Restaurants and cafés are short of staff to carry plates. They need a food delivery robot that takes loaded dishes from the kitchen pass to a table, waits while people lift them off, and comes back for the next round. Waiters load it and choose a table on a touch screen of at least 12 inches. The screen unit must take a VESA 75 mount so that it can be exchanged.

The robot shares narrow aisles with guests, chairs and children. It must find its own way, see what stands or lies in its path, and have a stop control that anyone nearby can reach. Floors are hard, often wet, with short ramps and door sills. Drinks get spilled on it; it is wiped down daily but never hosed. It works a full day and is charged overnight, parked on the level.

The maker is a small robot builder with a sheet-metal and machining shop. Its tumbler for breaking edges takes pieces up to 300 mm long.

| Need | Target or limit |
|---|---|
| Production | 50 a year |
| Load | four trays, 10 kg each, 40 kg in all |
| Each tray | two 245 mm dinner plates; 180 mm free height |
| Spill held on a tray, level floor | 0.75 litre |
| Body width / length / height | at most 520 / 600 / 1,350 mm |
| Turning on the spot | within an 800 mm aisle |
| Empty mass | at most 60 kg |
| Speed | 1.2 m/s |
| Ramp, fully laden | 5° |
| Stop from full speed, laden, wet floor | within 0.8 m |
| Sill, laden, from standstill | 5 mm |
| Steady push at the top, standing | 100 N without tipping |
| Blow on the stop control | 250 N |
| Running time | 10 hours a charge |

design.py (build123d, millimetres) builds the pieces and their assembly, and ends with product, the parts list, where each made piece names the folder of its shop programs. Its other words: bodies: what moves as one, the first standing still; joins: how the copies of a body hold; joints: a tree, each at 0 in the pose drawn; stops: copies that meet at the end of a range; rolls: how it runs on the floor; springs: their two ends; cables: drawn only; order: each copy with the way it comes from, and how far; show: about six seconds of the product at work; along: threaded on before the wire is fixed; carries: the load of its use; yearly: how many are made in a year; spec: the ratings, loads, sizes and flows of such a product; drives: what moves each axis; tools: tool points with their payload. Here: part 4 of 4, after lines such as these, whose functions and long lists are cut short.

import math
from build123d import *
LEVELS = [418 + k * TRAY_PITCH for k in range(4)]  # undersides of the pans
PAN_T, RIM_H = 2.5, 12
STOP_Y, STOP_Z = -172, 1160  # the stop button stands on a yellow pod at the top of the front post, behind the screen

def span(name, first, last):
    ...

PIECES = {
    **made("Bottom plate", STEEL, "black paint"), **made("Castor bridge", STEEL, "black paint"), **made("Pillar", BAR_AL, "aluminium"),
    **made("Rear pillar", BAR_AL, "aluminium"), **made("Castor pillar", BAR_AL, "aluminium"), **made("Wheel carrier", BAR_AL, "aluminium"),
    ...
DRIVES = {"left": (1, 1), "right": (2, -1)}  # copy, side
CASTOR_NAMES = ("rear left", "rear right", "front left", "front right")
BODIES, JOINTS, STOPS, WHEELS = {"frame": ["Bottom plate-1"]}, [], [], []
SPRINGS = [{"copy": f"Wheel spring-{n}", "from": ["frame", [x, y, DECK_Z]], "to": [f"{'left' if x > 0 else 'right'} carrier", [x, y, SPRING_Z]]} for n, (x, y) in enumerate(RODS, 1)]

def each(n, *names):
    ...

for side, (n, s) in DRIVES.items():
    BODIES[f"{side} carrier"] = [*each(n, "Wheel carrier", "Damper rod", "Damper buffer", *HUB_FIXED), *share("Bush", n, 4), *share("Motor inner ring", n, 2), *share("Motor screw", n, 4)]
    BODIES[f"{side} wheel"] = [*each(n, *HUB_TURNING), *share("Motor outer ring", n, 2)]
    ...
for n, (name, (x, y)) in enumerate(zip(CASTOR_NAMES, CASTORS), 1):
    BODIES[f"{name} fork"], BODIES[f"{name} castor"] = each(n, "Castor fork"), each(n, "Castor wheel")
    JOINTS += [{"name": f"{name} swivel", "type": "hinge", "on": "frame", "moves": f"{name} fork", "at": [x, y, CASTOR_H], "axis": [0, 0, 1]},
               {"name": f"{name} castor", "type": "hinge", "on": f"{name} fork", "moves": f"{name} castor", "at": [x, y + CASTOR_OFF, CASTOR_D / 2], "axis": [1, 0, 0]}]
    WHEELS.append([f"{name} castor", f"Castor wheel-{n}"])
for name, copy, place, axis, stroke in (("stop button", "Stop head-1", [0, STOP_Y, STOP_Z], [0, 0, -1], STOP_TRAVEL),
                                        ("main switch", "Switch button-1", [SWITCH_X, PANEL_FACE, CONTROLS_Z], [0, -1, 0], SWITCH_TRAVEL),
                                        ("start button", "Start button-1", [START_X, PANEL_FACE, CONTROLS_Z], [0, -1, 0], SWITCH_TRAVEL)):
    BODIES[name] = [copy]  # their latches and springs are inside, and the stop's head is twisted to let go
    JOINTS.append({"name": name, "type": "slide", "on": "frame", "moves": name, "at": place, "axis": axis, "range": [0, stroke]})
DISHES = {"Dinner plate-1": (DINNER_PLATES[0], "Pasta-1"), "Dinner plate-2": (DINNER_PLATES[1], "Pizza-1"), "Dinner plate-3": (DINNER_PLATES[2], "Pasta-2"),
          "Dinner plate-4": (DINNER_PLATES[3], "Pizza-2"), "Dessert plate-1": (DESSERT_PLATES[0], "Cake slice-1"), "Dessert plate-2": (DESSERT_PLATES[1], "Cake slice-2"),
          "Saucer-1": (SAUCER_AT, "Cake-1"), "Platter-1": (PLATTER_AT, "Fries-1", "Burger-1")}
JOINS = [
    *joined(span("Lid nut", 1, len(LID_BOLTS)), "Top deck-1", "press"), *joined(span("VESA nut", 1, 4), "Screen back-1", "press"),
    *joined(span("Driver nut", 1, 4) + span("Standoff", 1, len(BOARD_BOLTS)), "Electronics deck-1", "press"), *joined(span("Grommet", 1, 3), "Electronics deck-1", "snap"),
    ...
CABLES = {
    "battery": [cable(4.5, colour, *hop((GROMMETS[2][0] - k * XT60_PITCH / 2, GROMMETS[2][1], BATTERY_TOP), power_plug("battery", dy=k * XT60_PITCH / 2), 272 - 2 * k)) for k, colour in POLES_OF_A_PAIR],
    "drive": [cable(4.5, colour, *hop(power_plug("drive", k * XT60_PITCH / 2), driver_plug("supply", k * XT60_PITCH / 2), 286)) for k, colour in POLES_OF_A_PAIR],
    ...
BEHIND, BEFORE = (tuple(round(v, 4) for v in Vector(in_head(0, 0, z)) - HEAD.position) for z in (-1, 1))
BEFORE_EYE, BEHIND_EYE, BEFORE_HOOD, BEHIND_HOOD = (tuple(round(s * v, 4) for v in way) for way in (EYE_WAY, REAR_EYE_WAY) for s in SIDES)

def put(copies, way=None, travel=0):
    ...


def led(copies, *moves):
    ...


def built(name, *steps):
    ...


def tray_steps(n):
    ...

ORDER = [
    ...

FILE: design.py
    built("neck", put("Neck-1"), put(span("Neck insert", 1, 4), (0, 1, 0), 15), put("Front camera-1", BEFORE_EYE, 60), put(span("Eye screw", 1, 2), BEHIND_EYE, 25),
          led("Loudspeaker-1", (-30, 0, 0), (0, 60, 0)), led("Loudspeaker-2", (30, 0, 0), (0, 60, 0))),
    built("head", put("Bezel-1"), put("Display-1", BEHIND, 25), put("@screen back", BEHIND, 20), put(span("Bezel screw", 1, 8), BEHIND, 20),
          put("@neck", BEHIND, 20), put(span("VESA screw", 1, 4), BEHIND, 80)),
    # Camera and loudspeakers are plugged in on the bench. The head is held 150 off for the other three plugs, and their spare turn is laid into the neck as it closes.
    put("@head", (0, -1, 0), 150), put(span("Neck screw", 1, 4), (0, 1, 0), 90),
    *[step for n in range(1, 5) for step in tray_steps(n)],
    # Battery, fuses and plugs are reached through the rear.
    put("Battery-1", (0, 1, 0), 160), put("Battery strap-1", (0, 1, 0), 80), led("Thumb screw-1", (0, 0, 15), (0, 60, 0)),
    built("rear eye", put("Camera hood-1"), put("Depth camera-2", BEFORE_HOOD, 40), put(span("Sensor screw", 1, 2), BEHIND_HOOD, 15)),
    built("door", put("Rear panel-1"), put("@rear eye", (0, -1, 0), 30), put(span("Hood screw", 1, 2), (0, 1, 0), 20),
          *[step for name in ("Switch", "Start") for step in (put(each(1, f"{name} body", f"{name} button"), (0, 1, 0), 45), put(f"{name} nut-1", (0, -1, 0), 40))],
          put(each(1, "Charge shell", "Charge insert", "Charge pins"), (0, -1, 0), 25), put("Charge nut-1", (0, 1, 0), 20)),
    put("@door", (0, 1, 0), 60), put(span("Door screw", 1, 4), (0, 1, 0), 20),
    *[led(copy, (0, 0, 25), (math.copysign(320, place[0]), 0, 0)) for name, (place, *food) in DISHES.items() for copy in (name, *food)],
]

SWIVELS = [f"{name} swivel" for name in CASTOR_NAMES]

product = {
    "name": "Serving robot", "yearly": 50, "pieces": PIECES, "bodies": BODIES, "joins": JOINS, "joints": JOINTS, "stops": STOPS, "springs": SPRINGS,
    "drives": [{"joint": f"{side} wheel", "by": each(n, "Motor stator", "Motor magnets"), "rated": 5, "peak": 12, "speed": 830} for side, (n, s) in DRIVES.items()],  # the driver's limit: 1.2 m/s
    "rolls": {"along": [0, -1, 0], "wheels": WHEELS},
    "tools": [{"on": f"Tray pan-{n}", "at": [0, 0, z + PAN_T], "payload_kg": 10} for n, z in enumerate(LEVELS, 1)],
    "carries": [{"on": [f"Tray pan-{n}"], "newtons": 100} for n in range(1, 5)],
    # Rails
    #   25.2 V battery, 30 A fuse: pack, "battery" (2 x 4 mm2), power board. The charger (29.4 V, 4 A) feeds it through "charge", a 7.5 A fuse and a diode.
    #   25.2 V drive, 24 A peak: the power board's 30 A relay, "drive" (2 x 4 mm2), motor driver. A diode across the relay returns braking current to the pack.
    #   A 22 ohm resistor charges the driver's capacitors before the relay closes. A driver that still answers on "CAN" with the relay off shows a welded contact, and bars the start.
    #   25.2 V switched, 5 A fuse: main switch by "switch"; feeds the relay's coil and both converters.
    #   12 V, 3 A, step-down converter: computer by "computer", display by "display", and the stop circuit. 5 V, 1 A: control board by "controller". USB 5 V from the computer and the display's hub.
    # Loads and inputs
    #   Each hub motor (5 A rated, 12 A peak): its channel of the driver by "motors" (3 x 1.5 mm2); Hall sensors and encoder by "encoders". It brakes electrically, with no more than
    #   its rated torque, so that the tyres grip and the castors stay down. Without supply the driver shorts its windings, and on a ramp the robot only creeps; it is parked on the level.
    #   The controller holds it to 0.8 m/s where the inertial unit finds a slope, and to 0.3 m/s in reverse; in both cases it eases the driver's ramp to 0.8 m/s2.
    #   Stop button, by "stop": one contact drops the power board's latch relay and starts two timers, each of which alone cuts the drive relay 1.1 s later, whatever the software does.
    #   The other, in series with a contact of the latch, calls the driver's braking by "brake": a ramp of 1.2 m/s2 that takes 1 s from full speed.
    #   Start button, by "start": only a fresh press sets the latch, with the stop let go and the controller's enable on. The controller can drop the latch but not set it.
    #   Control board with the inertial unit: driver by "CAN", computer by "serial"; enable, and latch, battery and charger sense by "controller";
    #   contact strip by "strip": a touch or a broken lead drops the enable, and so does a knock elsewhere, which the inertial unit feels.
    #   Computer: "lidar", "side camera", "rear camera", "head USB", "video", "antenna"; its fan is its own.
    #   The display's board drives the "loudspeakers", and its hub carries the touch glass and the "front camera".
    "cables": [lead for leads in CABLES.values() for lead in leads],
    "order": ORDER,
    "show": [{"move": {"roll": 900}, "seconds": 2}, {"move": dict.fromkeys(SWIVELS, 180), "seconds": 0.8},
             {"move": {"roll": 0}, "seconds": 3}, {"move": dict.fromkeys(SWIVELS, 0), "seconds": 0.8}],
    "spec": {"grams": 50000, "volts": 25.2, "watts": 48, "run_hours": 10, "size": [None, None, 1200], "mates": [["Screen back-1", "VESA 75"]],
             "loads": [{"on": "Stop pod-1", "newtons": 250, "way": [0, 0, -1], "at": [0, STOP_Y, STOP_Z]}]},
}
